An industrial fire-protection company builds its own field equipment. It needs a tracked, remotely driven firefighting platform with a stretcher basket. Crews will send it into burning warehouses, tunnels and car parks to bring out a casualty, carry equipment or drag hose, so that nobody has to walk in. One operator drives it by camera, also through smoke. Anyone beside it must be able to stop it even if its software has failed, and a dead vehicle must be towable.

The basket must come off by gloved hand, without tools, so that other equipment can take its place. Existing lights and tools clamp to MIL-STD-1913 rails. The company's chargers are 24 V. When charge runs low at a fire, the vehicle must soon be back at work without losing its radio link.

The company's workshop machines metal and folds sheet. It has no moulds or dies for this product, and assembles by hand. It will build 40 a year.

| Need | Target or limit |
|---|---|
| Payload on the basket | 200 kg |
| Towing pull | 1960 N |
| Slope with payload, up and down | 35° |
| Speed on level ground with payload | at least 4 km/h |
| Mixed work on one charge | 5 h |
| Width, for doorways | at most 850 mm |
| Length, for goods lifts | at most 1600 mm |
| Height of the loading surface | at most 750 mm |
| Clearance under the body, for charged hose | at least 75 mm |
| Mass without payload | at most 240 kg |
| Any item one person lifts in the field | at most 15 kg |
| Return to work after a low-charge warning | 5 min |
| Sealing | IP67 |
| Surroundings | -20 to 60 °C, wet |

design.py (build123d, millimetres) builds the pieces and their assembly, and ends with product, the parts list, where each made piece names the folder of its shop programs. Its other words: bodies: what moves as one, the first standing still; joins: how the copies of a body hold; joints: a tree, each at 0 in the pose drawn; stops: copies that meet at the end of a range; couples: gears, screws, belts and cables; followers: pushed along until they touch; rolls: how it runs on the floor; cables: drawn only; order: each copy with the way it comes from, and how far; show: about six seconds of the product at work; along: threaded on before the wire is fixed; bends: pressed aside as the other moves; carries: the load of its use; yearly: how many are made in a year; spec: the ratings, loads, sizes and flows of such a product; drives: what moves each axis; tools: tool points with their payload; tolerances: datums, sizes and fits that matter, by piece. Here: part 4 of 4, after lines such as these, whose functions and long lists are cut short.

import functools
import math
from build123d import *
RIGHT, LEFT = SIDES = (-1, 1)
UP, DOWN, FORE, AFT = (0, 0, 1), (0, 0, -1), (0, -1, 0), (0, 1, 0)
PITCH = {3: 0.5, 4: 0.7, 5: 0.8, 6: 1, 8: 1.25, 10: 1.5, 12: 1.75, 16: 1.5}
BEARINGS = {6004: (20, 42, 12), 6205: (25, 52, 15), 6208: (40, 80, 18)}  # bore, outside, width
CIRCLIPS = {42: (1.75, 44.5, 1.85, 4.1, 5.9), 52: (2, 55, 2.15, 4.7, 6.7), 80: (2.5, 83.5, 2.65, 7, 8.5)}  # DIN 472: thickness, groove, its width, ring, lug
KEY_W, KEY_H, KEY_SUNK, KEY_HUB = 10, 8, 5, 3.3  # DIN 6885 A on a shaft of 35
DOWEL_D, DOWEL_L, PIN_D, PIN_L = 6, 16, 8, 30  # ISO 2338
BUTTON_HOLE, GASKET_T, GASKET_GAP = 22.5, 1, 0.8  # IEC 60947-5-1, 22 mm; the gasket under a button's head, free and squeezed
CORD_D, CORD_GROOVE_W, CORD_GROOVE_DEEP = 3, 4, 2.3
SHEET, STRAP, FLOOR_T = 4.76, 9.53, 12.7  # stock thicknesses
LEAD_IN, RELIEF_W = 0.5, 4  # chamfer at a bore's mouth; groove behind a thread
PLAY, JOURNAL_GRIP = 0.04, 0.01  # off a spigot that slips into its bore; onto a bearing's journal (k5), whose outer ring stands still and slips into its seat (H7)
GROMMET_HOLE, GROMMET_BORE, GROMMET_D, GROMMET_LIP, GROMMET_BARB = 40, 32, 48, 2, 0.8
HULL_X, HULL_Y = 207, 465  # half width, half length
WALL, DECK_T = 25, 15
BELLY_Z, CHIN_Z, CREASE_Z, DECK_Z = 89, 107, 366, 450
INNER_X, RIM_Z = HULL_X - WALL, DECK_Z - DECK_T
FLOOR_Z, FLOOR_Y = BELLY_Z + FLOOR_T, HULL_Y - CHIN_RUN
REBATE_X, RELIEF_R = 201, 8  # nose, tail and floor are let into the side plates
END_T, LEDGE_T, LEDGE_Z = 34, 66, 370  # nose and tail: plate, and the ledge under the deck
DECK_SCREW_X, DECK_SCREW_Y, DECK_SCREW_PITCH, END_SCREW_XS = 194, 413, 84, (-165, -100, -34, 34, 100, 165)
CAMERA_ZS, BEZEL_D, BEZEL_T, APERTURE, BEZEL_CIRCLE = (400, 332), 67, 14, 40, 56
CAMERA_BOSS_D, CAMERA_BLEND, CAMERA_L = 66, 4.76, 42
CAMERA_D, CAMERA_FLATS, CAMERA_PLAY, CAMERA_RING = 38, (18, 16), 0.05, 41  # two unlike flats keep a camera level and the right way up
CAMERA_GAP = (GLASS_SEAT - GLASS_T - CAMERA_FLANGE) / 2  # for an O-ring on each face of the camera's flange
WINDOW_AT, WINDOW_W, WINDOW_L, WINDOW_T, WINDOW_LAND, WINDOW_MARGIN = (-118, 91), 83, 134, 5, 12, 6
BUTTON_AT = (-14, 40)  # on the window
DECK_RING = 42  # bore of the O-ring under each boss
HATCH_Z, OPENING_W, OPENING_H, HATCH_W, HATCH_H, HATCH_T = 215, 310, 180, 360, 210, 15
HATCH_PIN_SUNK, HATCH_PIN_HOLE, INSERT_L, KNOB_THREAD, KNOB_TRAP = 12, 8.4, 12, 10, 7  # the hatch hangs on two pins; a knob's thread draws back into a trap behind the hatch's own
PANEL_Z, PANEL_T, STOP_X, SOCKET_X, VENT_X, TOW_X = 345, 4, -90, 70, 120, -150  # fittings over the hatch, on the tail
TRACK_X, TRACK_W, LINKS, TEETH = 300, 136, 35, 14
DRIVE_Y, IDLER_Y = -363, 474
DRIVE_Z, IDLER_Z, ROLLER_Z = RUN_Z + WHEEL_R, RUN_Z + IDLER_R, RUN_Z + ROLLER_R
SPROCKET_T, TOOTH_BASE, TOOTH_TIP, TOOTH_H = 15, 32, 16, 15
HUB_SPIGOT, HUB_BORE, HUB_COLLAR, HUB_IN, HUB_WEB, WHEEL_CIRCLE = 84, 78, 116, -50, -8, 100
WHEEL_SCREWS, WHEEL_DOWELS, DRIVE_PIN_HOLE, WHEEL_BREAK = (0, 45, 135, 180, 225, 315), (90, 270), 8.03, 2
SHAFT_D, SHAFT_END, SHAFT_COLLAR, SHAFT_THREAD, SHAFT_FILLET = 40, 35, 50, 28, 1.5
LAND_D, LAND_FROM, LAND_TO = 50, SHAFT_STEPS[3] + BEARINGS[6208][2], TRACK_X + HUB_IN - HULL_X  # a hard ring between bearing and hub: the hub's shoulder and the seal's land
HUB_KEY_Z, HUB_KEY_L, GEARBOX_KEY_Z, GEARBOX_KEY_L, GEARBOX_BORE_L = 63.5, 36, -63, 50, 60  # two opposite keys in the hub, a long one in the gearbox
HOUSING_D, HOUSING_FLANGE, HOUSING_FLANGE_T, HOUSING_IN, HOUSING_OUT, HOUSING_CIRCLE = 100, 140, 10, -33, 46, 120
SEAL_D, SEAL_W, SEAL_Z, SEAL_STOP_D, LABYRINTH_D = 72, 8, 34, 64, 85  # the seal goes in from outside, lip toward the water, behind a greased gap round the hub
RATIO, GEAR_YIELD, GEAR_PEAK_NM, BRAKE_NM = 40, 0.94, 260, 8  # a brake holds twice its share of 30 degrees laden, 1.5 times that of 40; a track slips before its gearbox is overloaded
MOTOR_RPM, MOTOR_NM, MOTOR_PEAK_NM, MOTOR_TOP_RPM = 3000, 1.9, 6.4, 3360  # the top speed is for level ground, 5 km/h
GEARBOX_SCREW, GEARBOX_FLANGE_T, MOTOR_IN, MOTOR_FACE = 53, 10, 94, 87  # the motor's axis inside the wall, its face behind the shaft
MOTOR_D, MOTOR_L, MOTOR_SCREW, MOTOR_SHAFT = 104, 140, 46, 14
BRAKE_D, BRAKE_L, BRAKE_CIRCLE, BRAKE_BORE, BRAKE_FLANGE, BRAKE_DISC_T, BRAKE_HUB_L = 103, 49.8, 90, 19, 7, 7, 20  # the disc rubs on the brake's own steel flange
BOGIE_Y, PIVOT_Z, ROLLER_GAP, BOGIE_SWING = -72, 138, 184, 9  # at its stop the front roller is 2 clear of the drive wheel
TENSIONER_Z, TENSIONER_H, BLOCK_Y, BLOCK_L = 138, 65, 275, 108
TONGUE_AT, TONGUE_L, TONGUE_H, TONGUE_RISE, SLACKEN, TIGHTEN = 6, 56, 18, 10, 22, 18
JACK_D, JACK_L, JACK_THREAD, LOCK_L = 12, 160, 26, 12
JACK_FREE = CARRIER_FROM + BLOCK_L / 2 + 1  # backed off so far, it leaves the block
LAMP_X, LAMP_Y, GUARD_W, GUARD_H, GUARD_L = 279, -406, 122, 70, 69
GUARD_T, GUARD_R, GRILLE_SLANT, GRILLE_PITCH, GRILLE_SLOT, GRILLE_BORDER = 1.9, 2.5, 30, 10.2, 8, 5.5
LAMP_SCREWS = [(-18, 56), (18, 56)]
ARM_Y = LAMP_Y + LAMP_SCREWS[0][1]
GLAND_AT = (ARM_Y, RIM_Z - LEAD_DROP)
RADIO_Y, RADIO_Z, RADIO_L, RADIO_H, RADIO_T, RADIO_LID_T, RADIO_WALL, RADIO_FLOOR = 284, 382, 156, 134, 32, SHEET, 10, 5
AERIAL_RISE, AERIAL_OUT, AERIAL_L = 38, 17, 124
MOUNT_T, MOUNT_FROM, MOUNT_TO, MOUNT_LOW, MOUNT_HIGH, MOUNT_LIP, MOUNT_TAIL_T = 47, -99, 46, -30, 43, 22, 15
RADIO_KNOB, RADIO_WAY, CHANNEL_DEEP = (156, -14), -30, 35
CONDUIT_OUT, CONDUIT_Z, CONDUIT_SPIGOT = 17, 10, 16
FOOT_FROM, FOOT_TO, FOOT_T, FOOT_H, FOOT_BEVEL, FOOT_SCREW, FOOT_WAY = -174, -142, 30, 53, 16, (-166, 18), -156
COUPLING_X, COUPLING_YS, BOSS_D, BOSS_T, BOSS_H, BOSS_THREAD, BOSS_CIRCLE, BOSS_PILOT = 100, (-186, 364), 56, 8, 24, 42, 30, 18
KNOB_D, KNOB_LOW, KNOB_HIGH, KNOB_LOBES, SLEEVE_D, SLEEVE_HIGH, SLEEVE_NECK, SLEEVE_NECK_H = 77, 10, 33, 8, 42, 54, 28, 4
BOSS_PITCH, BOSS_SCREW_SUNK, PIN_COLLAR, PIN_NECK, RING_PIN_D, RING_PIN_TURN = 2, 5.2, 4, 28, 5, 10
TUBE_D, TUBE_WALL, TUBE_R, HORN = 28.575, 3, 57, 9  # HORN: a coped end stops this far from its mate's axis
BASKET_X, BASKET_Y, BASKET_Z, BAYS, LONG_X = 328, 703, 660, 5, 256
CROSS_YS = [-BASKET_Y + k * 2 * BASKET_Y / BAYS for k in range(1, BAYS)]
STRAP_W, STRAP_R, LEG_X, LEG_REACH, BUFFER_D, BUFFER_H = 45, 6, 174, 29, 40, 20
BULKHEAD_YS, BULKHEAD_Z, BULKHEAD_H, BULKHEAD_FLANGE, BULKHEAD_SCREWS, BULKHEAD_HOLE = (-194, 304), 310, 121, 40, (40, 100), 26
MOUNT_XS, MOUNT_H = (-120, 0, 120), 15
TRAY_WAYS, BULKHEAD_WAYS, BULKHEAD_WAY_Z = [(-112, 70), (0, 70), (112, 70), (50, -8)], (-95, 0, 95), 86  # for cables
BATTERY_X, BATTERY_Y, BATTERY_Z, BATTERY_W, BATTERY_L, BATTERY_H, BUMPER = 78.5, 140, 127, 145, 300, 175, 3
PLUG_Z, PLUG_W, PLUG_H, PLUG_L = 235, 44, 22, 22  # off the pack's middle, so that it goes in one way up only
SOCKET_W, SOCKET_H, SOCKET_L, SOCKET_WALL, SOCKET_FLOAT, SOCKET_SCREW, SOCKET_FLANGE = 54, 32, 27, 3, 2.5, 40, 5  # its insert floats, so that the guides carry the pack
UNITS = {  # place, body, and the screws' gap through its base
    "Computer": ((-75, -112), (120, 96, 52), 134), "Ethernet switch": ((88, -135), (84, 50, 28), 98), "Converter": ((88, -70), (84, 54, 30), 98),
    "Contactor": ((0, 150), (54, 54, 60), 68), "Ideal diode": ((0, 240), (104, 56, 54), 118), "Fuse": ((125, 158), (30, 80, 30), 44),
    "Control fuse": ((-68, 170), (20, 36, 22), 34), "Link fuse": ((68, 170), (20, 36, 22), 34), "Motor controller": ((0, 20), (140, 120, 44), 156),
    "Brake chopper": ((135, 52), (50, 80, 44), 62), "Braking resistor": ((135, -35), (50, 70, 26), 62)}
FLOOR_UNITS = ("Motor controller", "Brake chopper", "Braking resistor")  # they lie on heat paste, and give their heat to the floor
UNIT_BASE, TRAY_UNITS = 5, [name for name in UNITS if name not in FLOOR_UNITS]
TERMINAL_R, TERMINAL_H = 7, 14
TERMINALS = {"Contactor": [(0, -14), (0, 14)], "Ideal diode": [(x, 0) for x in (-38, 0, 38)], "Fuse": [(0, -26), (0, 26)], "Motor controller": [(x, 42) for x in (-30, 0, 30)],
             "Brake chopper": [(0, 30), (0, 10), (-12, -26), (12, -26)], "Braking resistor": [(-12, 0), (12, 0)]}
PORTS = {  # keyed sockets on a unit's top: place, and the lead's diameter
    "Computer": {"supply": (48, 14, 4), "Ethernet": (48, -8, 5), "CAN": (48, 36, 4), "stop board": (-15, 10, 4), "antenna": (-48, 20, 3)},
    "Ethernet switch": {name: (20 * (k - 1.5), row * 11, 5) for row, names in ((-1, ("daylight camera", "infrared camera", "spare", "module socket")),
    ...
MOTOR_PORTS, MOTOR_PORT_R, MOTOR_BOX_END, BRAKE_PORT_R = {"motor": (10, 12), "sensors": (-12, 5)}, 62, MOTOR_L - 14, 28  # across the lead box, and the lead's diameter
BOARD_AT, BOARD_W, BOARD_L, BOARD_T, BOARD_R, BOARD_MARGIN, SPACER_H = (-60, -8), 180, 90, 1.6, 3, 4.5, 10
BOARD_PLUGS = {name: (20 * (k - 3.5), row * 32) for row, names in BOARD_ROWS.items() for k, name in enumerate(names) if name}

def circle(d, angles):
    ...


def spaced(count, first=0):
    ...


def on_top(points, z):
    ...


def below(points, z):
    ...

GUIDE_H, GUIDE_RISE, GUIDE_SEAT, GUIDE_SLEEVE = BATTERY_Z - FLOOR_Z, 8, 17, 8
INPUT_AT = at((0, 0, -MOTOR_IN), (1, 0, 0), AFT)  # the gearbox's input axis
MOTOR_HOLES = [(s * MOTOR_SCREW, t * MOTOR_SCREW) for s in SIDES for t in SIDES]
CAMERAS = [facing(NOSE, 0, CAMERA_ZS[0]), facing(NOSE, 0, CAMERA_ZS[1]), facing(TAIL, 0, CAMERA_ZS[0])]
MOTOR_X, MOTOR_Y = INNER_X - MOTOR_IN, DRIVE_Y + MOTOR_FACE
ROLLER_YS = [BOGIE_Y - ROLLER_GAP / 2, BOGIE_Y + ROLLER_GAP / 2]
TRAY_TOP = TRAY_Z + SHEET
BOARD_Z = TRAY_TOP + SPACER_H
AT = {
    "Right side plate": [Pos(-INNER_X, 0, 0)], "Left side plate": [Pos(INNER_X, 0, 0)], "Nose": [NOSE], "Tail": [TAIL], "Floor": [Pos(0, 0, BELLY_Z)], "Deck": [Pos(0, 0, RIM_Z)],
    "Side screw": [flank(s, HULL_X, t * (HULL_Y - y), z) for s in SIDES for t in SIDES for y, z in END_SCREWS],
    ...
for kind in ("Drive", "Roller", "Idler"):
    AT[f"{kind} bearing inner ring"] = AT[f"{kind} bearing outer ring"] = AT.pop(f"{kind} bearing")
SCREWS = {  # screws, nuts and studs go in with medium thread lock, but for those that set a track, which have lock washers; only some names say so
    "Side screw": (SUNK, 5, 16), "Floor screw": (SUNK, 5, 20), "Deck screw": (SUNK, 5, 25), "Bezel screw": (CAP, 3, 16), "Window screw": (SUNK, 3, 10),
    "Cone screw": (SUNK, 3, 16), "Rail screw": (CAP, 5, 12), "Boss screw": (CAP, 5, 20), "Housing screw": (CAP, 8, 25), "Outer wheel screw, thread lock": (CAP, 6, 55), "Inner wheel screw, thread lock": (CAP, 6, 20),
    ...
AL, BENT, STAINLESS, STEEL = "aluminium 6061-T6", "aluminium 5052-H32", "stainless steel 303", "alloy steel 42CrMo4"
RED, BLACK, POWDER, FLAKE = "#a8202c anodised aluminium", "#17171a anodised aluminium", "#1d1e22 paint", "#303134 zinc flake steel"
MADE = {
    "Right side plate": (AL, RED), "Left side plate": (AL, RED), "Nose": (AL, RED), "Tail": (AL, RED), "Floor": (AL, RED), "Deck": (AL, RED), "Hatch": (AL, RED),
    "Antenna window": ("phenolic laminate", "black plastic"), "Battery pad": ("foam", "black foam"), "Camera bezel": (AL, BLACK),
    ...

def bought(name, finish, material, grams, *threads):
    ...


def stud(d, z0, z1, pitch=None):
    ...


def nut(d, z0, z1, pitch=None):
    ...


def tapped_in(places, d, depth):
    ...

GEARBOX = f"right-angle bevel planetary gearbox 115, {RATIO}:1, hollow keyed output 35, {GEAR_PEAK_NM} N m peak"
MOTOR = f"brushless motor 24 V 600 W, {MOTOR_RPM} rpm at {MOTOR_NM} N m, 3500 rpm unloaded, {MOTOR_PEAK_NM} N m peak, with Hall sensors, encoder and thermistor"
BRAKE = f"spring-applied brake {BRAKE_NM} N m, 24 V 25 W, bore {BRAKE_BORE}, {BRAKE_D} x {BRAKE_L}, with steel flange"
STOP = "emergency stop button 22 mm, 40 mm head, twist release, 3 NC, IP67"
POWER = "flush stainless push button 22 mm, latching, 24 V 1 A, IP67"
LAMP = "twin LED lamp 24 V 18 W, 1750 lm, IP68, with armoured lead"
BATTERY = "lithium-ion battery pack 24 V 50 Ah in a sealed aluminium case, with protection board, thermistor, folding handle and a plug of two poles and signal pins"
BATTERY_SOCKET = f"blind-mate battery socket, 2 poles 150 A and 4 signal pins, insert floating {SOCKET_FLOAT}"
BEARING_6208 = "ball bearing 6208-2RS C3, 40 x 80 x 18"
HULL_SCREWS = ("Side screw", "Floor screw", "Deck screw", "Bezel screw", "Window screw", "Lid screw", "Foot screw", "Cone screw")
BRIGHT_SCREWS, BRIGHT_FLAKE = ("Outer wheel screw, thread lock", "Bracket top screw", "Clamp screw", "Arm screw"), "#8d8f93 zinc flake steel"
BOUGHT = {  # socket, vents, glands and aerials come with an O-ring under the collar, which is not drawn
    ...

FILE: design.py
    "Block cord": bought("O-ring of 3 mm cord, 260 long", "black rubber", "rubber FKM", 3), "Deck O-ring": {"bought": f"ORING {DECK_RING}x{CORD_D}"},
    "Eye": bought("eye bolt M10, ring 42, stainless A4", "stainless steel", "stainless steel 316", 70, stud(10, 0, -16)),
    "Daylight camera": bought("Ethernet camera 8 MP, 130 degrees, LED ring, flanged body with flats, 12 V 4 W", "black plastic", "aluminium 6061-T6", 110),
    "Infrared camera": bought("thermal camera core 640 x 512, Ethernet, flanged body with flats, 12 V 2 W", "black plastic", "aluminium 6061-T6", 110),
    "Camera glass": bought("camera window 45.8 x 4", "dark grey glass", "glass", 16), "Germanium window": bought("germanium window 45.8 x 4, hard carbon coated", "dark grey glass", "germanium", 35),
    "Camera O-ring": {"bought": f"ORING {CAMERA_RING}x2"}, "Housing O-ring": {"bought": "ORING 95x3"}, "Pivot face O-ring": {"bought": "ORING 31x2"}, "Pivot head O-ring": {"bought": "ORING 27x2"},
    "Stop button": bought(STOP, "red plastic", "PA6", 28, stud(22, -0.5, -13, 1.5)), "Stop button nut": bought(STOP, "grey plastic", "PA6", 4, nut(22, 0, -6, 1.5)),
    "Stop button contacts": bought(STOP, "grey plastic", "PA6", 28),
    **{f"{name} button gasket": bought(f"flat gasket 22 x {d} x {GASKET_T}, EPDM", "black rubber", "rubber EPDM", 0.3) for name, d in (("Stop", 29.5), ("Power", 26))},
    "Module socket": bought("circular connector M12 A, 8 pins, panel, front mount, 30 V, 2 A, with cap", "nickel", "brass, nickel plated", 28, stud(16, 0, -15)),
    "Tow socket": bought("circular connector M12 T, 4 pins, panel, front mount, 63 V, 12 A, with cap", "nickel", "brass, nickel plated", 28, stud(16, 0, -15)),
    "Pressure vent": bought("membrane pressure vent M12 x 1.5, IP68", "stainless steel", "stainless steel 316", 12, stud(12, 0, -6, 1.5)),
    "Radio vent": bought("membrane pressure vent M8, IP68", "blackened steel", "stainless steel 316", 6, stud(8, 0, -6)),
    "Hatch knob": bought("captive star knob 32, waisted stainless stud M6 x 25", "black plastic", "PA6-GF30", 16, stud(6, -HATCH_T, -HATCH_T - KNOB_THREAD)),
    "Hatch insert": bought(f"threaded insert M6 in M10 x {INSERT_L}, stainless", "stainless steel", STAINLESS, 4, stud(10, 0, -INSERT_L), nut(6, 0, -INSERT_L)),
    "Radio knob": bought("mushroom knob 28 on a long hub, M6 x 30 stud", "black plastic", "PA6-GF30", 22, stud(6, 0, -30)),
    "Power button": bought(POWER, "stainless steel", "stainless steel 304", 30, stud(22, 0, -14, 1)), "Power button nut": bought(POWER, "stainless steel", "stainless steel 304", 5, nut(22, 0, -4, 1)),
    "Satellite antenna": bought("active GNSS patch antenna 36 x 36, 3.3 V, self-adhesive", "grey plastic", "ceramic", 35),
    "Accessory rail": bought("accessory rail MIL-STD-1913, 170 long", BLACK, AL, 85),
    "Ring pin": bought("shouldered detent pin 5 with long stem and ring, stainless", "stainless steel", "stainless steel 304", 13),
    "Shaft seal": bought(f"rotary shaft seal {LAND_D} x {SEAL_D} x {SEAL_W}, type AS, FKM, stainless spring, packed with grease", "black rubber", "rubber FKM", 36),
    **{f"{kind} circlip": {**bought(f"bore circlip DIN 472 {d} x {CIRCLIPS[d][0]}, stainless", "stainless steel", "stainless spring steel 301", g), "flexible": True}
       for kind, d, g in (("Drive", 80, 24), ("Roller", 42, 5), ("Idler", 52, 9))},
    "Drive bearing inner ring": bought(BEARING_6208, "steel", "bearing steel 100Cr6", 120), "Drive bearing outer ring": bought(BEARING_6208, "steel", "bearing steel 100Cr6", 250),
    **{f"{kind} bearing {which} ring": {"bought": f"BEARING {size}"} for kind, size in (("Roller", 6004), ("Idler", 6205)) for which in ("inner", "outer")},  # sealed on both sides, 2RS
    **{name: bought(f"parallel key DIN6885 A {KEY_W} x {KEY_H} x {length}, steel C45", "bright steel", "steel C45", g) for name, length, g in (("Hub key", HUB_KEY_L, 21), ("Gearbox key", GEARBOX_KEY_L, 30))},
    **{name: {"bought": f"ISO2338 {PIN_D}x{PIN_L}"} for name in ("Drive pin", "Hatch pin")}, "Flank dowel": {"bought": f"ISO2338 {DOWEL_D}x{DOWEL_L}"},
    "Jack lock screw": bought(f"set screw M6 x {LOCK_L} with brass pad, stainless", "stainless steel", STAINLESS, 2, stud(6, 0, -LOCK_L)),
    "Jack screw": bought(f"socket cap screw M{JACK_D} x {JACK_L}, threaded to the head, 8.8, zinc flake", BRIGHT_FLAKE, "bolt steel 23MnB4", 140, stud(JACK_D, 0, -JACK_L)),
    "Guide sleeve": bought(f"spacer sleeve 5.3 x {GUIDE_SLEEVE} x {GUIDE_SEAT}, stainless", "stainless steel", STAINLESS, 4), "Guide washer": {"bought": "ISO7089 M5"},
    "Gearbox case": bought(GEARBOX, "grey paint", "steel C45", 6200, *tapped_in([INPUT_AT * p for p in on_top(MOTOR_HOLES, MOTOR_FACE)], 6, 14)),
    "Gearbox output": bought(GEARBOX, "steel", STEEL, 1700), "Gearbox input": bought(GEARBOX, "steel", STEEL, 330),
    "Motor stator": bought(MOTOR, "black paint", AL, 3700, *tapped_in(on_top(circle(BRAKE_CIRCLE, spaced(3, 90)), MOTOR_L), 5, 12)), "Motor rotor": bought(MOTOR, "steel", "steel C45", 1500),
    "Brake body": bought(BRAKE, "zinc steel", "mild steel S235", 1787), "Brake disc": bought(BRAKE, "black linings", "steel C45", 144),
    "Pivot bush": bought("flanged composite bush 20 x 23 x 16.5, flange 30", "tin-plated steel", "mild steel strip with sintered bronze and PTFE lining", 19),
    "Clamp washer": bought("wedge-locking washer pair M6, DIN 25201, zinc flake", FLAKE, "steel C45", 0.7),
    "Lamp": bought(LAMP, POWDER, "aluminium A380", 520, *tapped_in(below(LAMP_SCREWS, GUARD_T), 5, 11)), "Lamp lens": bought(LAMP, "white plastic", "PC", 5),
    **{name: bought("brass cable gland M12 x 1.5, cable 3 to 6.5 mm, IP68", "nickel", "brass, nickel plated", 12, stud(12, 0, -6, 1.5)) for name in ("Lamp gland", "Radio gland")},
    "Radio module": bought("OFDM radio module 2.4 GHz, 2 x 2 MIMO, 12 V 8 W", "aluminium", AL, 95), "Aerial": bought("rod aerial 2.4 GHz, 124 long, M8 bulkhead stud", "black plastic", "PA6", 30, stud(8, 0, -9)),
    "Leg buffer": bought("rubber buffer 40 x 20, stud M8 x 23", "black rubber", "rubber NR", 45, stud(8, BUFFER_H, BUFFER_H + 23)),
    "Tray mount": bought("rubber buffer mount 15 x 15 M4, two studs 10 mm", "black rubber", "rubber NR", 8, stud(4, 0, -10), stud(4, MOUNT_H, MOUNT_H + 10)), "Tray nut": {"bought": "ISO4032 M4"},
    "Grommet": bought(f"snap-in rubber grommet for a {GROMMET_HOLE} mm hole, bore {GROMMET_BORE}, 5 mm panel", "black rubber", "rubber EPDM", 7),
    "Computer": bought("fanless computer 12 V 20 W with CAN, GNSS receiver and inclinometer", "dark grey paint", AL, 750),
    "Ethernet switch": bought("Ethernet switch, 8 ports with passive PoE, 12 V 4 W", "blue paint", AL, 170), "Converter": bought("DC converter 24 V to 12 V 10 A, fused", "aluminium", AL, 260),
    "Contactor": bought("DC contactor 250 A with auxiliary contact, coil 24 V 0.3 A", "black plastic", "PBT-GF30 V0", 430),
    "Ideal diode": bought("dual ideal-diode battery switch 24 V 2 x 125 A with braking path", "red paint", AL, 600), "Fuse": bought("bolt-down fuse 125 A 32 V in its holder", "black plastic", "PBT-GF30 V0", 90),
    **{name: bought(f"blade fuse {amps} A 32 V in its holder", "black plastic", "PBT-GF30 V0", 20) for name, amps in (("Control fuse", 10), ("Link fuse", 1))},
    "Motor controller": bought("two-channel brushless motor controller 24 V, 2 x 100 A peak, CAN, with logic supply, ramped stop input and brake output", "aluminium", AL, 900),
    "Brake chopper": bought("brake chopper for a 24 V link, switching at 31 V, 60 A, fused", "aluminium", AL, 300),
    "Braking resistor": bought("flat braking resistor 0.6 ohm, 800 W on a plate, with thermal fuse", "aluminium", AL, 180),
    "Board spacer": bought("hexagon board spacer M3 x 10 with 6 mm stud, stainless", "stainless steel", STAINLESS, 2, stud(3, 0, -6), nut(3, SPACER_H, SPACER_H - 7)),
    "Battery socket": bought(BATTERY_SOCKET, "orange plastic", "PBT-GF30 V0", 45), "Socket insert": bought(BATTERY_SOCKET, "orange plastic", "PBT-GF30 V0", 85),
    "Battery": bought(BATTERY, "dark grey paint", AL, 11500), "Battery handle": bought(BATTERY, "aluminium", AL, 70),
    **{name: {"bought": f"{kind} M{d}x{length}", "finish": "#8d8f93 stainless steel" if name in HULL_SCREWS else BRIGHT_FLAKE if name in BRIGHT_SCREWS else FLAKE} for name, (kind, d, length) in SCREWS.items()},
}
PIECES = {**{name: {"folder": name.lower().replace(" ", "_"), "material": material, "finish": finish} for name, (material, finish) in MADE.items()}, **BOUGHT}
PIECES["Coupling boss"]["threads"], PIECES["Hand knob"]["threads"] = [stud(BOSS_THREAD, BOSS_T + RELIEF_W, BOSS_H, BOSS_PITCH)], [nut(BOSS_THREAD, KNOB_LOW, BOSS_H, BOSS_PITCH)]
HANDS = ("right", "left")


def copies(*names, k=0, of=1):
    """The copies of these pieces, or the k-th of so many equal shares of them."""
    return [f"{name}-{n + 1}" for name in names for n in range(k * len(AT[name]) // of, (k + 1) * len(AT[name]) // of)]


def place_of(copy):
    name, n = copy.rsplit("-", 1)
    return AT[name][int(n) - 1]


def pairs(first, second, how):
    """Joins each copy of the first piece to the copy of the second that has its share."""
    seconds = copies(second)
    return [[a, b, how] for k, b in enumerate(seconds) for a in copies(first, k=k, of=len(seconds))]


def put(names, way, travel):
    return [{"put": names, "from": list(way), "travel": travel}]


def fit(names, travel, sign=1):
    """Steps that bring copies in along their own z."""
    ways = {}
    for copy in names:
        ways.setdefault(tuple(round(sign * v, 3) + 0.0 for v in Plane(place_of(copy)).z_dir), []).append(copy)
    return [step for way, alike in ways.items() for step in put(alike, way, travel)]


def drive_in(*names, k=0, of=1):
    return [step for name in names for step in fit(copies(name, k=k, of=of), SCREWS[name][2] + 5)]


def group(name, first, steps, way, travel):
    return [{"group": name, "steps": [{"put": first}, *steps]}, *put([f"@{name}"], way, travel)]


def bearings_on(shaft, kind, k, of, ways, travel):
    """A shaft with a bearing pressed on from each end."""
    rings = zip(copies(f"{kind} bearing inner ring", k=k, of=of), copies(f"{kind} bearing outer ring", k=k, of=of))
    return {"group": f"{shaft.lower()} {k + 1}", "steps": [{"put": copies(shaft, k=k, of=of)}, *[step for pair, way in zip(rings, ways) for step in put(list(pair), way, travel)]]}


# ---------------------------------------------------------------- what moves
# Hatch, batteries and their handles, knobs, ring pins and buttons are worked by hand, but stand with the frame; so do the tracks, which run round
BODIES, JOINTS, STOPS, COUPLES, FOLLOWERS, BENDS, DRIVES = {"frame": ["Right side plate-1"]}, [], [], [], [], [], []
for k, (side, hand) in enumerate(zip(SIDES, HANDS)):
    own = functools.partial(copies, k=k, of=2)
    one = lambda name: own(name)[0]
    hinge = lambda name, on, moves, y, z, **more: {"name": f"{hand} {name}", "type": "hinge", "on": on, "moves": f"{hand} {moves}", "at": [side * TRACK_X, y, z], "axis": [1, 0, 0], **more}
    BODIES[f"{hand} wheel"] = own("Drive shaft", "Shoulder ring", "Hub key", "Gearbox key", "Wheel hub", "Sprocket", "Wheel spacer", "Wheel disc", "Outer wheel screw, thread lock", "Inner wheel screw, thread lock", "Drive pin", "Hub washer", "Hub screw, thread lock",
                                  "Gearbox output", "Drive bearing inner ring")
    BODIES[f"{hand} rotor"] = own("Motor rotor", "Brake disc", "Gearbox input")
    BODIES[f"{hand} rocker"] = own("Rocker", "Pivot bush", "Roller bearing outer ring", "Roller circlip")
    BODIES[f"{hand} slide"] = own("Slide plate", "Carrier screw", "Idler carrier", "Idler bearing outer ring", "Idler circlip")
    BODIES[f"{hand} idler wheel"] = own("Idler axle", "Idler bearing inner ring", "Idler spacer", "Idler disc", "Idler cap", "Cap screw, thread lock")
    BODIES[f"{hand} jack screw"] = own("Jack screw")
    JOINTS += [
        hinge("drive", "frame", "wheel", DRIVE_Y, DRIVE_Z),
        {"name": f"{hand} motor", "type": "hinge", "on": "frame", "moves": f"{hand} rotor", "at": [side * MOTOR_X, MOTOR_Y, DRIVE_Z], "axis": list(AFT)},
        hinge("bogie", "frame", "rocker", BOGIE_Y, PIVOT_Z, range=[-BOGIE_SWING, BOGIE_SWING], holds_by="load"),
        {"name": f"{hand} tensioner", "type": "slide", "on": "frame", "moves": f"{hand} slide", "at": [side * TRACK_X, BLOCK_Y, TENSIONER_Z], "axis": list(AFT), "range": [-SLACKEN, TIGHTEN],
         "holds_by": [one("Slide plate"), one("Tensioner block")]},
        {"name": f"{hand} jack", "type": "screw", "on": "frame", "moves": f"{hand} jack screw", "at": [side * TRACK_X, BLOCK_Y, TENSIONER_Z], "axis": list(AFT), "pitch": PITCH[JACK_D],
         "range": [-360 * JACK_FREE / PITCH[JACK_D], 360 * TIGHTEN / PITCH[JACK_D]], "comes_out": True,  # a new track is taut before the end; the rest takes up its stretch
         "holds_by": [one("Jack lock screw"), one("Jack screw")]},
        hinge("idler", f"{hand} slide", "idler wheel", IDLER_Y, IDLER_Z)]
    STOPS += [{"joint": f"{hand} bogie", "at": s * BOGIE_SWING, "between": [one("Rocker"), one("Bogie bracket")]} for s in SIDES]
    STOPS += [{"joint": f"{hand} tensioner", "at": end, "between": [one("Slide plate"), one("Tensioner block")]} for end in (-SLACKEN, TIGHTEN)]
    FOLLOWERS += [{"joint": f"{hand} tensioner", "between": [one("Idler carrier"), one("Jack screw")], "toward": -1}]  # the track's tension holds the carrier on the screw
    COUPLES += [{"follows": f"{hand} motor", "drive": f"{hand} drive", "ratio": side * RATIO, "between": [one("Gearbox input"), one("Gearbox output")], "unit": True},
                {"follows": f"{hand} idler", "drive": f"{hand} drive", "between": [one("Idler disc"), one("Wheel disc")], "belt": one("Track")}]  # the sprocket's teeth drive the track, which lies on the discs
    for n, (end, y) in enumerate(zip(("front", "rear"), ROLLER_YS)):
        BODIES[f"{hand} {end} rollers"] = copies("Roller axle", "Roller bearing inner ring", "Roller", "Roller washer", "Roller screw, thread lock", k=2 * k + n, of=4)
        JOINTS += [hinge(f"{end} roller", f"{hand} rocker", f"{end} rollers", y, ROLLER_Z)]
        COUPLES += [{"follows": f"{hand} {end} roller", "drive": f"{hand} drive", "between": [own("Roller")[2 * n + 1 - k], own("Wheel disc")[1 - k]], "belt": one("Track")}]
    BENDS += [[one("Track"), wheel] for wheel in own("Roller", "Idler disc")]
    DRIVES += [{"joint": f"{hand} drive", "by": [one("Motor stator"), one("Motor rotor")], "rated": round(MOTOR_NM * RATIO * GEAR_YIELD), "peak": round(MOTOR_PEAK_NM * RATIO * GEAR_YIELD),
                "speed": round(6 * MOTOR_TOP_RPM / RATIO), "brake": True}]

# ---------------------------------------------------------------- joins
WELDS = [("Rim half-1", "Rim half-2"), *[(tube, half) for tube in copies("Long tube", "Runner") for half in copies("Rim half")],
         *[(a, b) for a in copies("Cross tube") for b in copies("Long tube")], *[(a, b) for a in copies("Tie") for b in copies("Runner")]]
for k in range(2):
    own = functools.partial(copies, k=k, of=2)
    WELDS += [(copy, f"Rim half-{1 if place_of(copy).position.Y < 0 else 2}") for copy in own("Web", "Rib")]
    WELDS += [(web, *own("Long tube")) for web in own("Web")] + [(copy, *own("Runner")) for copy in own("Rib", "Post")] + list(zip(own("Post"), copies("Cross tube")))
    WELDS += list(zip(own("Basket foot"), copies("Tie"))) + list(zip(own("Basket leg"), own("Rib"))) + [(leg, *own("Runner")) for leg in own("Basket leg")]
SEAMS = [(a, b) for a in copies("Right side plate", "Left side plate") for b in copies("Nose", "Tail", "Floor")] + [(end, "Floor-1") for end in copies("Nose", "Tail")]
RADIO_WAY_SEAMS = copies("Radio lid", "Radio case", "Radio mount", "Right side plate", "Conduit foot", "Radio conduit", "Radio mount")
SEAMS += [*zip(RADIO_WAY_SEAMS, RADIO_WAY_SEAMS[1:]), ("Antenna window-1", "Deck-1")]
GROMMETS = {"Bulkhead-1": copies("Grommet")[:3], "Bulkhead-2": copies("Grommet")[3:6], "Electronics tray-1": copies("Grommet")[6:]}
JOINS = [
    *[[a, b, "glue"] for a, b in SEAMS],  # screws hold these seams; they are laid in a sealant that stays soft and lets go
    *[[a, b, "weld"] for a, b in WELDS],  # TIG; the welder drills a small vent into each tube that he closes, which is not drawn
    *pairs("Drive bearing inner ring", "Drive shaft", "press"), *pairs("Roller bearing inner ring", "Roller axle", "press"), *pairs("Idler bearing inner ring", "Idler axle", "press"),
    *pairs("Shoulder ring", "Drive shaft", "press"), *pairs("Wheel hub", "Drive shaft", "press"),  # the ring goes on with sealant, so that no water creeps under it
    *pairs("Shaft seal", "Bearing housing", "press"), *pairs("Pivot bush", "Rocker", "press"), *pairs("Drive pin", "Wheel hub", "press"), *pairs("Hatch pin", "Tail", "press"),  # sold oversize, drawn to their nominal sizes
    *[[dowel, f"{HANDS[k].title()} side plate-1", "press"] for k in range(2) for dowel in copies("Flank dowel", k=k, of=2)],
    *pairs("Battery pad", "Hatch", "glue"), *pairs("Satellite antenna", "Antenna window", "glue"), *pairs("Radio module", "Radio case", "glue"),  # adhesive tape; the radio's conducts heat
    *pairs("Hatch cord", "Hatch", "glue"), *pairs("Deck cord", "Deck", "glue"), *pairs("Block cord", "Tensioner block", "glue"),  # tacked into their grooves with silicone, so that they can't drop out
    *pairs("Coupling sleeve", "Coupling pin", "glue"),  # retaining compound
    *pairs("Ring pin", "Coupling pin", "snap"), *[[grommet, sheet, "snap"] for sheet, grommets in GROMMETS.items() for grommet in grommets]]

# ---------------------------------------------------------------- order of assembly
TO_LEFT, TO_RIGHT = (1, 0, 0), (-1, 0, 0)
CAMERA_SETS = [("Daylight camera-1", "Camera glass-1", FORE), ("Infrared camera-1", "Germanium window-1", FORE), ("Daylight camera-2", "Camera glass-2", AFT)]
ORDER = [
    {"put": ["Right side plate-1"]}, *put(copies("Nose", "Tail"), TO_LEFT, 30), *put(copies("Left side plate"), TO_LEFT, 30),
    *drive_in("Side screw"), *put(copies("Floor"), DOWN, 20), *drive_in("Floor screw"),
    *fit(copies("Hatch insert", "Hatch pin"), 20),
    *[step for k, (camera, window, way) in enumerate(CAMERA_SETS) for step in group(f"camera {k + 1}", [f"Camera bezel-{k + 1}"], [  # each is stacked in its bezel, face down
        *fit([window], 15, -1), *fit([f"Camera O-ring-{k + 1 + len(CAMERAS)}"], 10, -1), *fit([camera], 10, -1), *fit([f"Camera O-ring-{k + 1}"], 60, -1)], way, 60)],
    *drive_in("Bezel screw"), *fit(copies("Eye"), 25), *fit(copies("Stop button gasket"), 10), *fit(copies("Stop button", "Module socket", "Tow socket", "Pressure vent"), 25),
    *[{"put": copies(name), "path": [[0, -90, 0], [0, 0, 130]]} for name in ("Stop button nut", "Stop button contacts")], *fit(copies("Flank dowel"), 20),
    *[{"put": [gland], "path": [[-side * 20, 0, 0], [0, 0, 60]]} for side, gland in zip(SIDES, copies("Lamp gland"))]]
for k, (side, hand) in enumerate(zip(SIDES, HANDS)):
    own, mine = functools.partial(copies, k=k, of=2), functools.partial(drive_in, k=k, of=2)
    out, inward = (side, 0, 0), (-side, 0, 0)
    ORDER += [
        bearings_on("Drive shaft", "Drive", k, 2, (out, inward), 75),
        *group(f"{hand} housing", own("Bearing housing"), [*put([f"@drive shaft {k + 1}"], inward, 125), *put(own("Drive circlip"), inward, 70), *put(own("Shoulder ring"), out, 55), *put(own("Shaft seal"), out, 55),
                                                          *put(own("Housing O-ring"), inward, 90), *fit(own("Hub key"), 15), *fit(own("Gearbox key"), 30)], out, 100), *mine("Housing screw"),
        # the wheel is pressed on while the hull is empty: an anvil backs the shaft's inner end, so that no force passes through the bearings
        *group(f"{hand} drive wheel", own("Wheel hub"), [*put(own("Drive pin"), out, 30), *put(own("Sprocket"), out, 60), *put(own("Wheel spacer"), out, 45), *fit(own("Wheel disc"), 30),
                                                        *mine("Outer wheel screw, thread lock", "Inner wheel screw, thread lock")], out, 50), *put(own("Hub washer"), out, 60), *fit(own("Hub screw, thread lock"), 85)]
for k, side in enumerate(SIDES):
    own = functools.partial(copies, k=k, of=2)
    ORDER += [
        {"put": own("Gearbox case", "Gearbox output", "Gearbox input"), "path": [[-side * 67, 0, 0], [0, 80, 0], [0, 0, 330]]},
        {"put": own("Gearbox screw"), "path": [[-side * 170, 0, 0], [0, 60, 0], [0, 0, 330]]}]
for k, (side, hand) in enumerate(zip(SIDES, HANDS)):
    own, mine = functools.partial(copies, k=k, of=2), functools.partial(drive_in, k=k, of=2)
    out, inward = (side, 0, 0), (-side, 0, 0)
    ORDER += [
        {"put": own("Motor stator", "Motor rotor"), "path": [[0, 40, 0], [0, 0, 320]]}, *mine("Motor screw"), {"put": own("Brake body", "Brake disc"), "path": [[0, 35, 0], [0, 0, 320]]}, *mine("Brake screw"),
        *group(f"{hand} block", own("Tensioner block"), put(own("Block cord"), inward, 10), out, 20), *mine("Block screw"),
        *fit(own("Jack screw"), JACK_L + 5), *fit(own("Jack lock screw"), 20), bearings_on("Idler axle", "Idler", k, 2, (TO_RIGHT, TO_LEFT), 50),
        *group(f"{hand} idler", own("Idler carrier"), [*put([f"@idler axle {k + 1}"], TO_LEFT, 75), *put(own("Idler circlip"), TO_LEFT, 40), *put(own("Slide plate"), out, 20), *mine("Carrier screw"),
                                                      *fit(own("Idler spacer"), 40), *fit(own("Idler disc"), 30), *fit(own("Idler cap"), 15), *mine("Cap screw, thread lock")], out, 80),
        *fit(own("Clamp washer"), 10), *mine("Clamp screw"),
        *put(own("Bogie bracket"), out, 20), *mine("Bracket screw", "Bracket top screw"), *[bearings_on("Roller axle", "Roller", 2 * k + n, 4, (out, inward), 45) for n in range(2)],
        *group(f"{hand} bogie", own("Rocker"), [*fit(own("Pivot bush"), 30), *put(own("Pivot face O-ring"), inward, 10), *[step for n in (1, 2) for step in put([f"@roller axle {2 * k + n}"], inward, 65)], *put(own("Roller circlip"), inward, 35),
                                               *fit(own("Roller"), 30), *fit(own("Roller washer"), 15), *mine("Roller screw, thread lock")], out, 60),
        *group(f"{hand} pivot", own("Pivot pin"), put(own("Pivot head O-ring"), out, 10), out, 85), *mine("Pivot screw, thread lock"),
        {"put": own("Track"), "in_place": "wound"},  # the endless track is levered over the wheels, with the tensioner slack
        *group(f"{hand} lamp", own("Lamp", "Lamp lens"), [*put(own("Lamp guard"), DOWN, 80), *put(own("Lamp arm"), DOWN, 20), *mine("Lamp screw")], out, 30), *mine("Arm screw")]
ORDER += [
    *put(copies("Radio mount"), TO_RIGHT, 20), *fit(copies("Radio knob"), 35), *put(copies("Radio conduit"), FORE, 10), *put(copies("Conduit foot"), FORE, 10), *drive_in("Foot screw"),
    *group("radio", copies("Radio case"), [*fit(copies("Aerial", "Radio vent"), 15), *fit(copies("Radio module"), 35)], TO_RIGHT, 20), *drive_in("Radio screw"), *fit(copies("Radio lid"), 15), *drive_in("Lid screw"),
    {"put": copies("Battery guide"), "path": [[0, 0, 20], [0, -40, 0], [0, 0, 340]]}, *put(copies(*FLOOR_UNITS), UP, 360), *fit(copies("Guide sleeve"), 35), *fit(copies("Guide washer"), 20),
    *drive_in("Guide screw", "Controller screw"),
    *group("socket wall", copies("Socket wall"), [*fit(copies("Battery socket", "Socket insert"), 20), *drive_in("Socket screw")], UP, 360), *drive_in("Wall screw, thread lock"),
    *group("front bulkhead", ["Bulkhead-1"], fit(GROMMETS["Bulkhead-1"], 10), UP, 150),
    *group("rear bulkhead", ["Bulkhead-2"], [*fit(GROMMETS["Bulkhead-2"], 10), *put(copies("Battery keeper"), DOWN, 10), *drive_in("Keeper screw")], UP, 150),
    *put(copies("Bulkhead shim"), UP, 110), *drive_in("Bulkhead screw, thread lock"), *put(copies("Tray mount"), UP, 150),
    *group("tray", copies("Electronics tray"), [*fit(GROMMETS["Electronics tray-1"], 10), *put(copies(*TRAY_UNITS, "Board spacer"), UP, 30), *drive_in("Tray screw"),
                                              *put(copies("Stop board"), UP, 70), *drive_in("Board screw")], UP, 130), *fit(copies("Tray nut"), 10),
    {"put": copies("Radio gland"), "path": [[20, 0, 0], [0, 0, 130]]},
    {"group": "window", "steps": [{"put": copies("Antenna window")}, *fit(copies("Power button gasket"), 10), *put(copies("Power button"), UP, 40), *put(copies("Power button nut", "Satellite antenna"), DOWN, 35)]},
    *group("deck", copies("Deck"), [*put(["@window"], UP, 45), *drive_in("Window screw"), *put(copies("Deck O-ring"), UP, 10), *put(copies("Locating cone", "Coupling boss", "Accessory rail"), UP, 15),
                                   *drive_in("Cone screw", "Boss screw", "Rail screw"), *put(copies("Deck cord"), DOWN, 10)], UP, 60), *drive_in("Deck screw"),
    *[step for k in range(2) for step in put(copies("Battery", "Battery handle", k=k, of=2), AFT, 360)], *group("hatch", copies("Hatch"), [*put(copies("Hatch cord", "Battery pad"), FORE, 10)], AFT, 30), *fit(copies("Hatch knob"), 25),
    *put(copies("Coupling pin"), UP, 20), *put(copies("Hand knob"), UP, 100), *put(copies("Coupling sleeve"), UP, 75),
    {"group": "top frame", "steps": [{"put": ["Long tube-1"]}, *put(copies("Cross tube"), TO_LEFT, 20), *put(["Long tube-2"], TO_LEFT, 20), *put(copies("Web", k=0, of=2), TO_RIGHT, 20),
                                     *put(copies("Web", k=1, of=2), TO_LEFT, 20), *put(["Rim half-1"], FORE, 720), *put(["Rim half-2"], AFT, 720)]},
    *group("basket", ["Runner-1"], [*put(copies("Tie"), TO_LEFT, 20), *put(["Runner-2"], TO_LEFT, 20), *put(copies("Rib", k=0, of=2), TO_RIGHT, 20), *put(copies("Rib", k=1, of=2), TO_LEFT, 20),
                                    *put(copies("Post"), UP, 20), *put(copies("Basket leg", "Basket foot"), DOWN, 30),
                                    *put(["@top frame"], UP, 30), *put(copies("Leg buffer"), DOWN, 30)], UP, 110),
    *fit(copies("Ring pin"), 30)]


# ---------------------------------------------------------------- cables
BEND, LUG = 3.5, 9  # a cable's bend radius over its diameter; the height of a lug on its terminal


def cable(d, finish, *corners):
    """A cable from end to end, rounded at each corner between."""
    points = [Vector(*corner) for corner in corners]
    ways = [(b - a).normalized() for a, b in zip(points, points[1:])]
    through = [(points[0], ways[0])]
    for corner, before, after in zip(points[1:], ways, ways[1:]):
        half = math.radians(before.get_angle(after)) / 2
        reach, inset = BEND * d * math.tan(half), BEND * d * (1 / math.cos(half) - 1)
        through += [(corner - before * reach, before), (corner + (after - before).normalized() * inset, (before + after).normalized()), (corner + after * reach, after)]
    return {"d": d, "finish": f"{finish} rubber", "through": [["frame", list(point), list(way)] for point, way in (*through, (points[-1], ways[-1]))]}


def level(z, *points):
    return [(p[0], p[1], z) for p in points]


def rising(end, z, *over):
    """From a socket straight up to a level of the harness, and along it."""
    return [end, *level(z, end, *over)]


def arch(start, end, z, *over):
    return [*rising(start, z, *over, end), end]


def plug(name, pole=0):
    """A cable's end in its header on the stop board."""
    x, y = BOARD_PLUGS[name]
    return BOARD_AT[0] + x + pole, BOARD_AT[1] + y, BOARD_Z + BOARD_T + 1

def top_of(name, x, y, rise=0, side=1):
    (u, v), (_, _, h), _ = UNITS[name]
    return side * (u + x), v + y, (FLOOR_Z if name in FLOOR_UNITS else TRAY_TOP) + h + rise


def port(name, lead):
    return top_of(name, *PORTS[name][lead][:2])


def lug(name, k, way, side=1):
    """A cable's end on a unit's k-th terminal, which it leaves this way."""
    x, y = TERMINALS[name][k]
    return top_of(name, x + TERMINAL_R * way[0], y + TERMINAL_R * way[1], TERMINAL_H if way == UP else LUG, side)


def through_bulkhead(y, x, rise=0, way=1):
    return [(x, y + way * along, BULKHEAD_Z + BULKHEAD_WAY_Z + rise) for along in (-18, 18)]


def from_tail(x, depth):
    """From the back of a fitting on the tail, forward and clear of the ledge."""
    return [(-x, HULL_Y - depth, PANEL_Z), (-x, HULL_Y - LEDGE_T - 10, PANEL_Z)]


(FRONT_WALL, REAR_WALL), GROMMET_X, CAMERA_Y, PLUG_Y = BULKHEAD_YS, BULKHEAD_WAYS[-1], HULL_Y + CAMERA_GAP - CAMERA_L, BATTERY_Y - SHEET - SOCKET_L - SOCKET_WALL
WAY_Y, WAY_Z, WAY_X, MODULE_X = RADIO_Y + FOOT_WAY, RADIO_Z + CONDUIT_Z, -HULL_X - CONDUIT_OUT, -HULL_X - MOUNT_T - AERIAL_OUT
POLE_Y, LOAD_Z, LEADS_Y, LEADS_Z = lug("Motor controller", 1, UP)[1], lug("Contactor", 0, FORE)[2], MOTOR_Y + MOTOR_BOX_END, DRIVE_Z + MOTOR_PORT_R
CHOPPER_Z = lug("Brake chopper", 0, AFT)[2]
BUTTON_END, ANTENNA_END = (WINDOW_AT[0] + BUTTON_AT[0], WINDOW_AT[1] + BUTTON_AT[1], DECK_Z + GASKET_GAP - 32), (WINDOW_AT[0], WINDOW_AT[1] - 20, DECK_Z - WINDOW_T - 8)
# Supply: two batteries 24 V 50 Ah, each through its socket and a 125 A fuse to the ideal-diode switch (25 mm2); their signal pins go to the controller, which draws no more than 125 A from one alone.
#   Traction rail 24 V, 60 A rated, 200 A peak: ideal diode > contactor > motor controller (50 mm2); a return runs from the controller to each socket (25 mm2).
#   Control rail 24 V, 6 A: ideal diode > 10 A control fuse > stop board, which the power button switches on (1.5 mm2). On the board: 2 A for each lamp, 2 A for the controller's logic, 4 A for the stop loop.
#   Logic rail 12 V, 3.5 A of the converter's 10 A: stop board > converter > computer and Ethernet switch; the switch feeds the cameras and the radio through their data cables.
#   Precharge: stop board > 150 ohms > 1 A link fuse > the contactor's load stud; the contactor shuts only on a charged link.
#   Braking, 1.2 kW at most: controller > ideal diode's braking path > packs. When these are full or below 0 C and refuse it, the chopper on the controller's studs burns it in the resistor (1.6 kW at 31 V, 10 mm2).
# Motors 600 W, 30 A rated, 100 A peak: one controller channel each (3 x 10 mm2); Hall sensors, encoder and thermistor: the controller's inputs (screened).
# Lamps 24 V 0.75 A, contactor coil 24 V 0.3 A: low-side switches on the stop board (0.75 mm2).
# Brakes 24 V 1 A to lift, 12 V 0.5 A to hold: between a high-side and a low-side switch of the stop board, which tries each before every lift (0.75 mm2). They lift only while the controller holds torque and asks for it.
# Stop button, stop category 1 of IEC 60204-1: one contact opens the controller's stop input, and it ramps down over 1 s from any speed; brakes and contactor drop after 1.2 s. A lost heartbeat does the same.
#   A second contact feeds the timer that cuts the supply of the contactor coil and both brakes after 2 s, whatever the software does. The third lies in the tow feed.
# Tow socket: 24 V, 2 A from outside > 3 A fuse > stop button > brakes. It lifts those of a dead robot, and reaches nothing else.
# Inclinometer: the computer allows 5 km/h up to 10 degrees, 0.7 m/s up to 20 and 0.25 m/s beyond. Laden, the robot tips at 35 degrees nose down and at 44 nose up: it refuses more than 30 nose down, and backs down what is steeper.
# Heat: the sealed hull stores it, with a time constant of 1.8 hours. 60 C holds for a call from a cool start, 1.5 hours at rated drive; then the packs' thermistors cut the speed back to a crawl before they cut off.
# Computer: CAN to the controller; heartbeat, lamp and ready lines to the stop board; coax to the satellite antenna; Ethernet to the cameras, the radio and the module socket.
CABLES = [
    cable(14, "red", lug("Ideal diode", 1, FORE), lug("Contactor", 1, AFT)),
    cable(14, "red", lug("Contactor", 0, FORE), (0, POLE_Y, LOAD_Z), lug("Motor controller", 1, UP)),
    cable(6, "red", lug("Motor controller", 1, AFT), *level(CHOPPER_Z, (0, 92), (90, 92), (110, lug("Brake chopper", 0, UP)[1])), lug("Brake chopper", 0, TO_RIGHT)),
    cable(6, "black", lug("Motor controller", 2, TO_LEFT), lug("Brake chopper", 1, TO_RIGHT)),
    *[cable(6, "white", start, (start[0], 5, start[2]), (end[0], -14, end[2]), end) for start, end in ((lug("Brake chopper", 2 + k, FORE), lug("Braking resistor", k, AFT)) for k in range(2))],
    cable(4, "red", *arch(port("Ideal diode", "control rail"), port("Control fuse", "in"), 410)),
    cable(4, "red", *arch(port("Control fuse", "out"), plug("supply", -2.1), 382)),
    cable(4, "black", lug("Motor controller", 0, AFT), (-30, 90, 155), (-10, 78, 200), *level(372, (-10, 78), (-92, 50), plug("supply", 2.1)), plug("supply", 2.1)),
    cable(4, "grey", *arch(plug("contactor", -2.1), port("Contactor", "coil"), 412)),
    cable(4, "red", lug("Contactor", 0, TO_LEFT), *level(LOAD_Z, (30, 136), port("Link fuse", "in")), port("Link fuse", "in")),
    cable(4, "red", *arch(port("Link fuse", "out"), plug("contactor", 2.1), 378)),
    cable(5, "yellow", *from_tail(STOP_X + 5, 47 - GASKET_GAP), *through_bulkhead(REAR_WALL, GROMMET_X - 7, way=-1), *level(426, (80, 230), plug("stop button")), plug("stop button")),
    cable(4, "yellow", *from_tail(STOP_X - 5, 47 - GASKET_GAP), *through_bulkhead(REAR_WALL, GROMMET_X + 5, -6, -1), *level(419, (98, 215), (52, 68), plug("tow stop")), plug("tow stop")),
    cable(4, "grey", *from_tail(TOW_X, 15), *through_bulkhead(REAR_WALL, GROMMET_X + 4, 6, -1), *level(419, (90, 220), (40, 70), plug("tow socket")), plug("tow socket")),
    cable(4, "grey", port("Motor controller", "stop board"), (22, 0, 230), (40, 12, 265), (50, 4, 305), *level(386, (50, 4), (-50, 14), plug("controller")), plug("controller")),
    cable(4, "purple", *arch(port("Motor controller", "CAN"), port("Computer", "CAN"), 410)),
    cable(5, "red", *arch(plug("converter"), port("Converter", "supply"), 396)),
    cable(4, "red", *arch(port("Converter", "computer"), port("Computer", "supply"), 408)),
    cable(4, "red", *arch(port("Converter", "switch"), port("Ethernet switch", "supply"), 386)),
    cable(5, "blue", *arch(port("Computer", "Ethernet"), port("Ethernet switch", "computer"), 412)),
    cable(4, "grey", *arch(plug("computer"), port("Computer", "stop board"), 408)),
    # the two leads to the deck have loops of 300 to spare, so that it can be lifted and unplugged
    cable(3, "grey", *rising(plug("power button"), 372, (-152, 60), (-152, 280)), *level(402, (-152, 280), BUTTON_END), BUTTON_END),
    cable(3, "black", *arch(ANTENNA_END, port("Computer", "antenna"), 418, (-112, 240), (-84, 240))),
    cable(5, "blue", *level(CAMERA_ZS[0], (0, -CAMERA_Y), (0, 40 - CAMERA_Y)), *through_bulkhead(FRONT_WALL, 0, 6), (58, -146, 402), port("Ethernet switch", "daylight camera")),
    cable(5, "blue", *level(CAMERA_ZS[1], (0, -CAMERA_Y), (0, 40 - CAMERA_Y)), *through_bulkhead(FRONT_WALL, 0, -6), *level(390, (58, -160), port("Ethernet switch", "infrared camera")), port("Ethernet switch", "infrared camera")),
    cable(5, "blue", *level(CAMERA_ZS[0], (0, CAMERA_Y), (0, CAMERA_Y - 40)), *through_bulkhead(REAR_WALL, 0, way=-1), *level(413, (30, 255), (118, 90), port("Ethernet switch", "rear camera")), port("Ethernet switch", "rear camera")),
    cable(5, "blue", *from_tail(SOCKET_X, 15), *through_bulkhead(REAR_WALL, -GROMMET_X, way=-1), *level(426, (-60, 255), (-50, 100), (-70, 0), (20, -50), port("Ethernet switch", "module socket")), port("Ethernet switch", "module socket")),
    cable(4, "blue", *rising(port("Ethernet switch", "radio"), 402, (60, -40), (-60, 90)), *level(WAY_Z, (-135, WAY_Y), (WAY_X, WAY_Y), (WAY_X, RADIO_Y + RADIO_WAY - 3), (MODULE_X, RADIO_Y + RADIO_WAY - 3), (MODULE_X, RADIO_Y - 18))),
    *[cable(2, "black", *level(RADIO_Z + s * AERIAL_RISE, (MODULE_X, RADIO_Y - RADIO_L / 2 + 9), (MODULE_X, RADIO_Y - 18))) for s in SIDES]]
LAMP_RUNS = {"right": (404, (-142, -90), (-120, -150)), "left": (422, (-40, -150), (40, -160))}
BRAKE_RUNS = {"right": (370, (43, -17)), "left": (378, (54, -17))}
for s, hand in zip(SIDES, HANDS):
    fuse_in, fuse_out = lug("Fuse", 0, FORE, s), lug("Fuse", 1, AFT, s)
    motor_x, sensors_x = (s * MOTOR_X - x for x, _ in MOTOR_PORTS.values())
    brake_z, way = BRAKE_RUNS[hand]
    CABLES += [
        cable(10, "red", *level(PLUG_Z, (s * (BATTERY_X + 14), PLUG_Y), (s * (BATTERY_X + 14), 66)), (s * 119, 66, fuse_in[2]), fuse_in),
        cable(10, "red", fuse_out, (fuse_out[0], UNITS["Ideal diode"][0][1], fuse_out[2]), lug("Ideal diode", 2, TO_LEFT, s)),
        cable(10, "black", *level(PLUG_Z, (s * (BATTERY_X - 14), PLUG_Y), (s * (BATTERY_X - 14), POLE_Y)), lug("Motor controller", 2, UP, s)),
        cable(3, "grey", *level(PLUG_Z, (s * BATTERY_X, PLUG_Y), (s * BATTERY_X, 40)), *rising(port("Motor controller", f"{hand} battery"), 170)[::-1]),
        cable(12, "orange", *rising(port("Motor controller", f"{hand} motor"), LEADS_Z, (motor_x, LEADS_Y + 35), (motor_x, LEADS_Y))),
        cable(5, "green", *rising(port("Motor controller", f"{hand} sensors"), LEADS_Z + 25, (sensors_x, LEADS_Y + 70)), *level(LEADS_Z, (sensors_x, LEADS_Y + 25), (sensors_x, LEADS_Y))),
        cable(4, "grey", *level(DRIVE_Z + BRAKE_PORT_R, (s * MOTOR_X, MOTOR_Y + MOTOR_L + BRAKE_L), (s * MOTOR_X, -60), (30 + 15 * s, -60)), (*way, 305), *level(brake_z, way, plug(f"{hand} brake")), plug(f"{hand} brake")),
        cable(4, "black", *rising(plug(f"{hand} lamp"), *LAMP_RUNS[hand]), *through_bulkhead(FRONT_WALL, s * GROMMET_X, way=-1), (s * (INNER_X - 50), *GLAND_AT), (s * LAMP_X, *GLAND_AT), (s * LAMP_X, ARM_Y, RIM_Z + GUARD_T))]


def held(datums, *features, faces=()):
    """A drawing's datums, and the round features (a point on the skin, the fit, the position) and plane faces that are held closer than the rest."""
    rounds = [{"at": list(point), "size": size, "position": position} for point, size, position in features]
    return {"general": "ISO 2768-mK", "datums": [list(p) for p in datums], "features": rounds + [{"at": list(point), "place": RIM_BAND} for point in faces]}


RIM_BAND = 0.08  # the ledges lie on steps of the side plates, and their tops run on level with the rim, under the deck's cord
PIN_HOLES = circle(WHEEL_CIRCLE, WHEEL_DOWELS)
TOLERANCES = {
    **{f"{hand.title()} side plate": held([(s * WALL, 0, CHIN_Z), (s * WALL / 2, DRIVE_Y, DRIVE_Z)], ((s * WALL / 2, DRIVE_Y, DRIVE_Z), "H7", 0.1),
                                          faces=[(s * WALL / 2, DECK_SCREW_PITCH / 2, RIM_Z), *[(s * WALL / 2, t * (HULL_Y - END_T - RELIEF_R), LEDGE_Z) for t in SIDES]]) for s, hand in zip(SIDES, HANDS)},
    **{name: held([(INNER_X, END_T + RELIEF_R, LEDGE_Z), (REBATE_X, END_T / 2, HATCH_Z + OPENING_H / 4)], faces=[(0, LEDGE_T - RELIEF_R, RIM_Z)]) for name in ("Nose", "Tail")},
    "Bearing housing": held([(HOUSING_D / 2 + 2, 0, 0), (HOUSING_D / 2 - PLAY, 0, -4)], ((HOUSING_D / 2 - PLAY, 0, -4), "h7", 0.03), ((BEARINGS[6208][1] / 2, 0, 0), "H7", 0.03)),
    "Wheel hub": held([(HUB_SPIGOT / 2 + 1, 0, -SPROCKET_T / 2), (HUB_SPIGOT / 2 - PLAY, 0, 0)], ((0, SHAFT_END / 2, HUB_WEB - 20), "H7", 0.03), *[((x, y, -SPROCKET_T), "H7", 0.03) for x, y in PIN_HOLES]),
    "Sprocket": held([(HUB_SPIGOT / 2 + 2, 0, 0), (0, 0, SPROCKET_T / 2)], ((HUB_SPIGOT / 2, 0, SPROCKET_T / 2), "H7", 0.03), *[((x, y, SPROCKET_T / 2), "H7", 0.03) for x, y in PIN_HOLES])}
PAYLOAD_KG, PULL_N = 200, 1960
product = {
    "name": "Tracked firefighting robot with stretcher basket",
    "yearly": 40,
    "pieces": PIECES, "bodies": BODIES, "joins": JOINS, "joints": JOINTS, "stops": STOPS, "couples": COUPLES, "followers": FOLLOWERS, "bends": BENDS, "drives": DRIVES, "cables": CABLES, "order": ORDER,
    "tolerances": TOLERANCES,
    "tools": [{"on": "Cross tube-3", "at": [0, CROSS_YS[2], BASKET_Z + TUBE_D / 2], "payload_kg": PAYLOAD_KG}],
    "carries": [{"on": copies("Cross tube", "Long tube"), "newtons": 9.81 * PAYLOAD_KG}],
    "rolls": {"along": list(FORE), "wheels": [[f"{hand} drive", f"Wheel disc-{2 * k + 1}"] for k, hand in enumerate(HANDS)]},  # the wheels run on the tracks, and the tracks on the floor
    "show": [{"light": True, "seconds": 0.5}, {"move": {"roll": 600, "right bogie": 3, "left bogie": -3}, "seconds": 1.5}, {"move": {"roll": 1200, "right bogie": 0, "left bogie": 0}, "seconds": 1.5},
             {"move": {"roll": 0}, "seconds": 2.5}],
    "spec": {"grams": 212000,
             "size": [None, 740, None], "volts": 24, "watts": 1200, "ip": 67, "run_hours": 5, "use": "vehicle, outdoor, wet", "celsius": [-20, 60],
             "loads": [{"on": "Eye-3", "newtons": PULL_N, "way": list(AFT)}, {"joint": "right drive", "newton_metres": DRIVES[0]["peak"]}]},
}
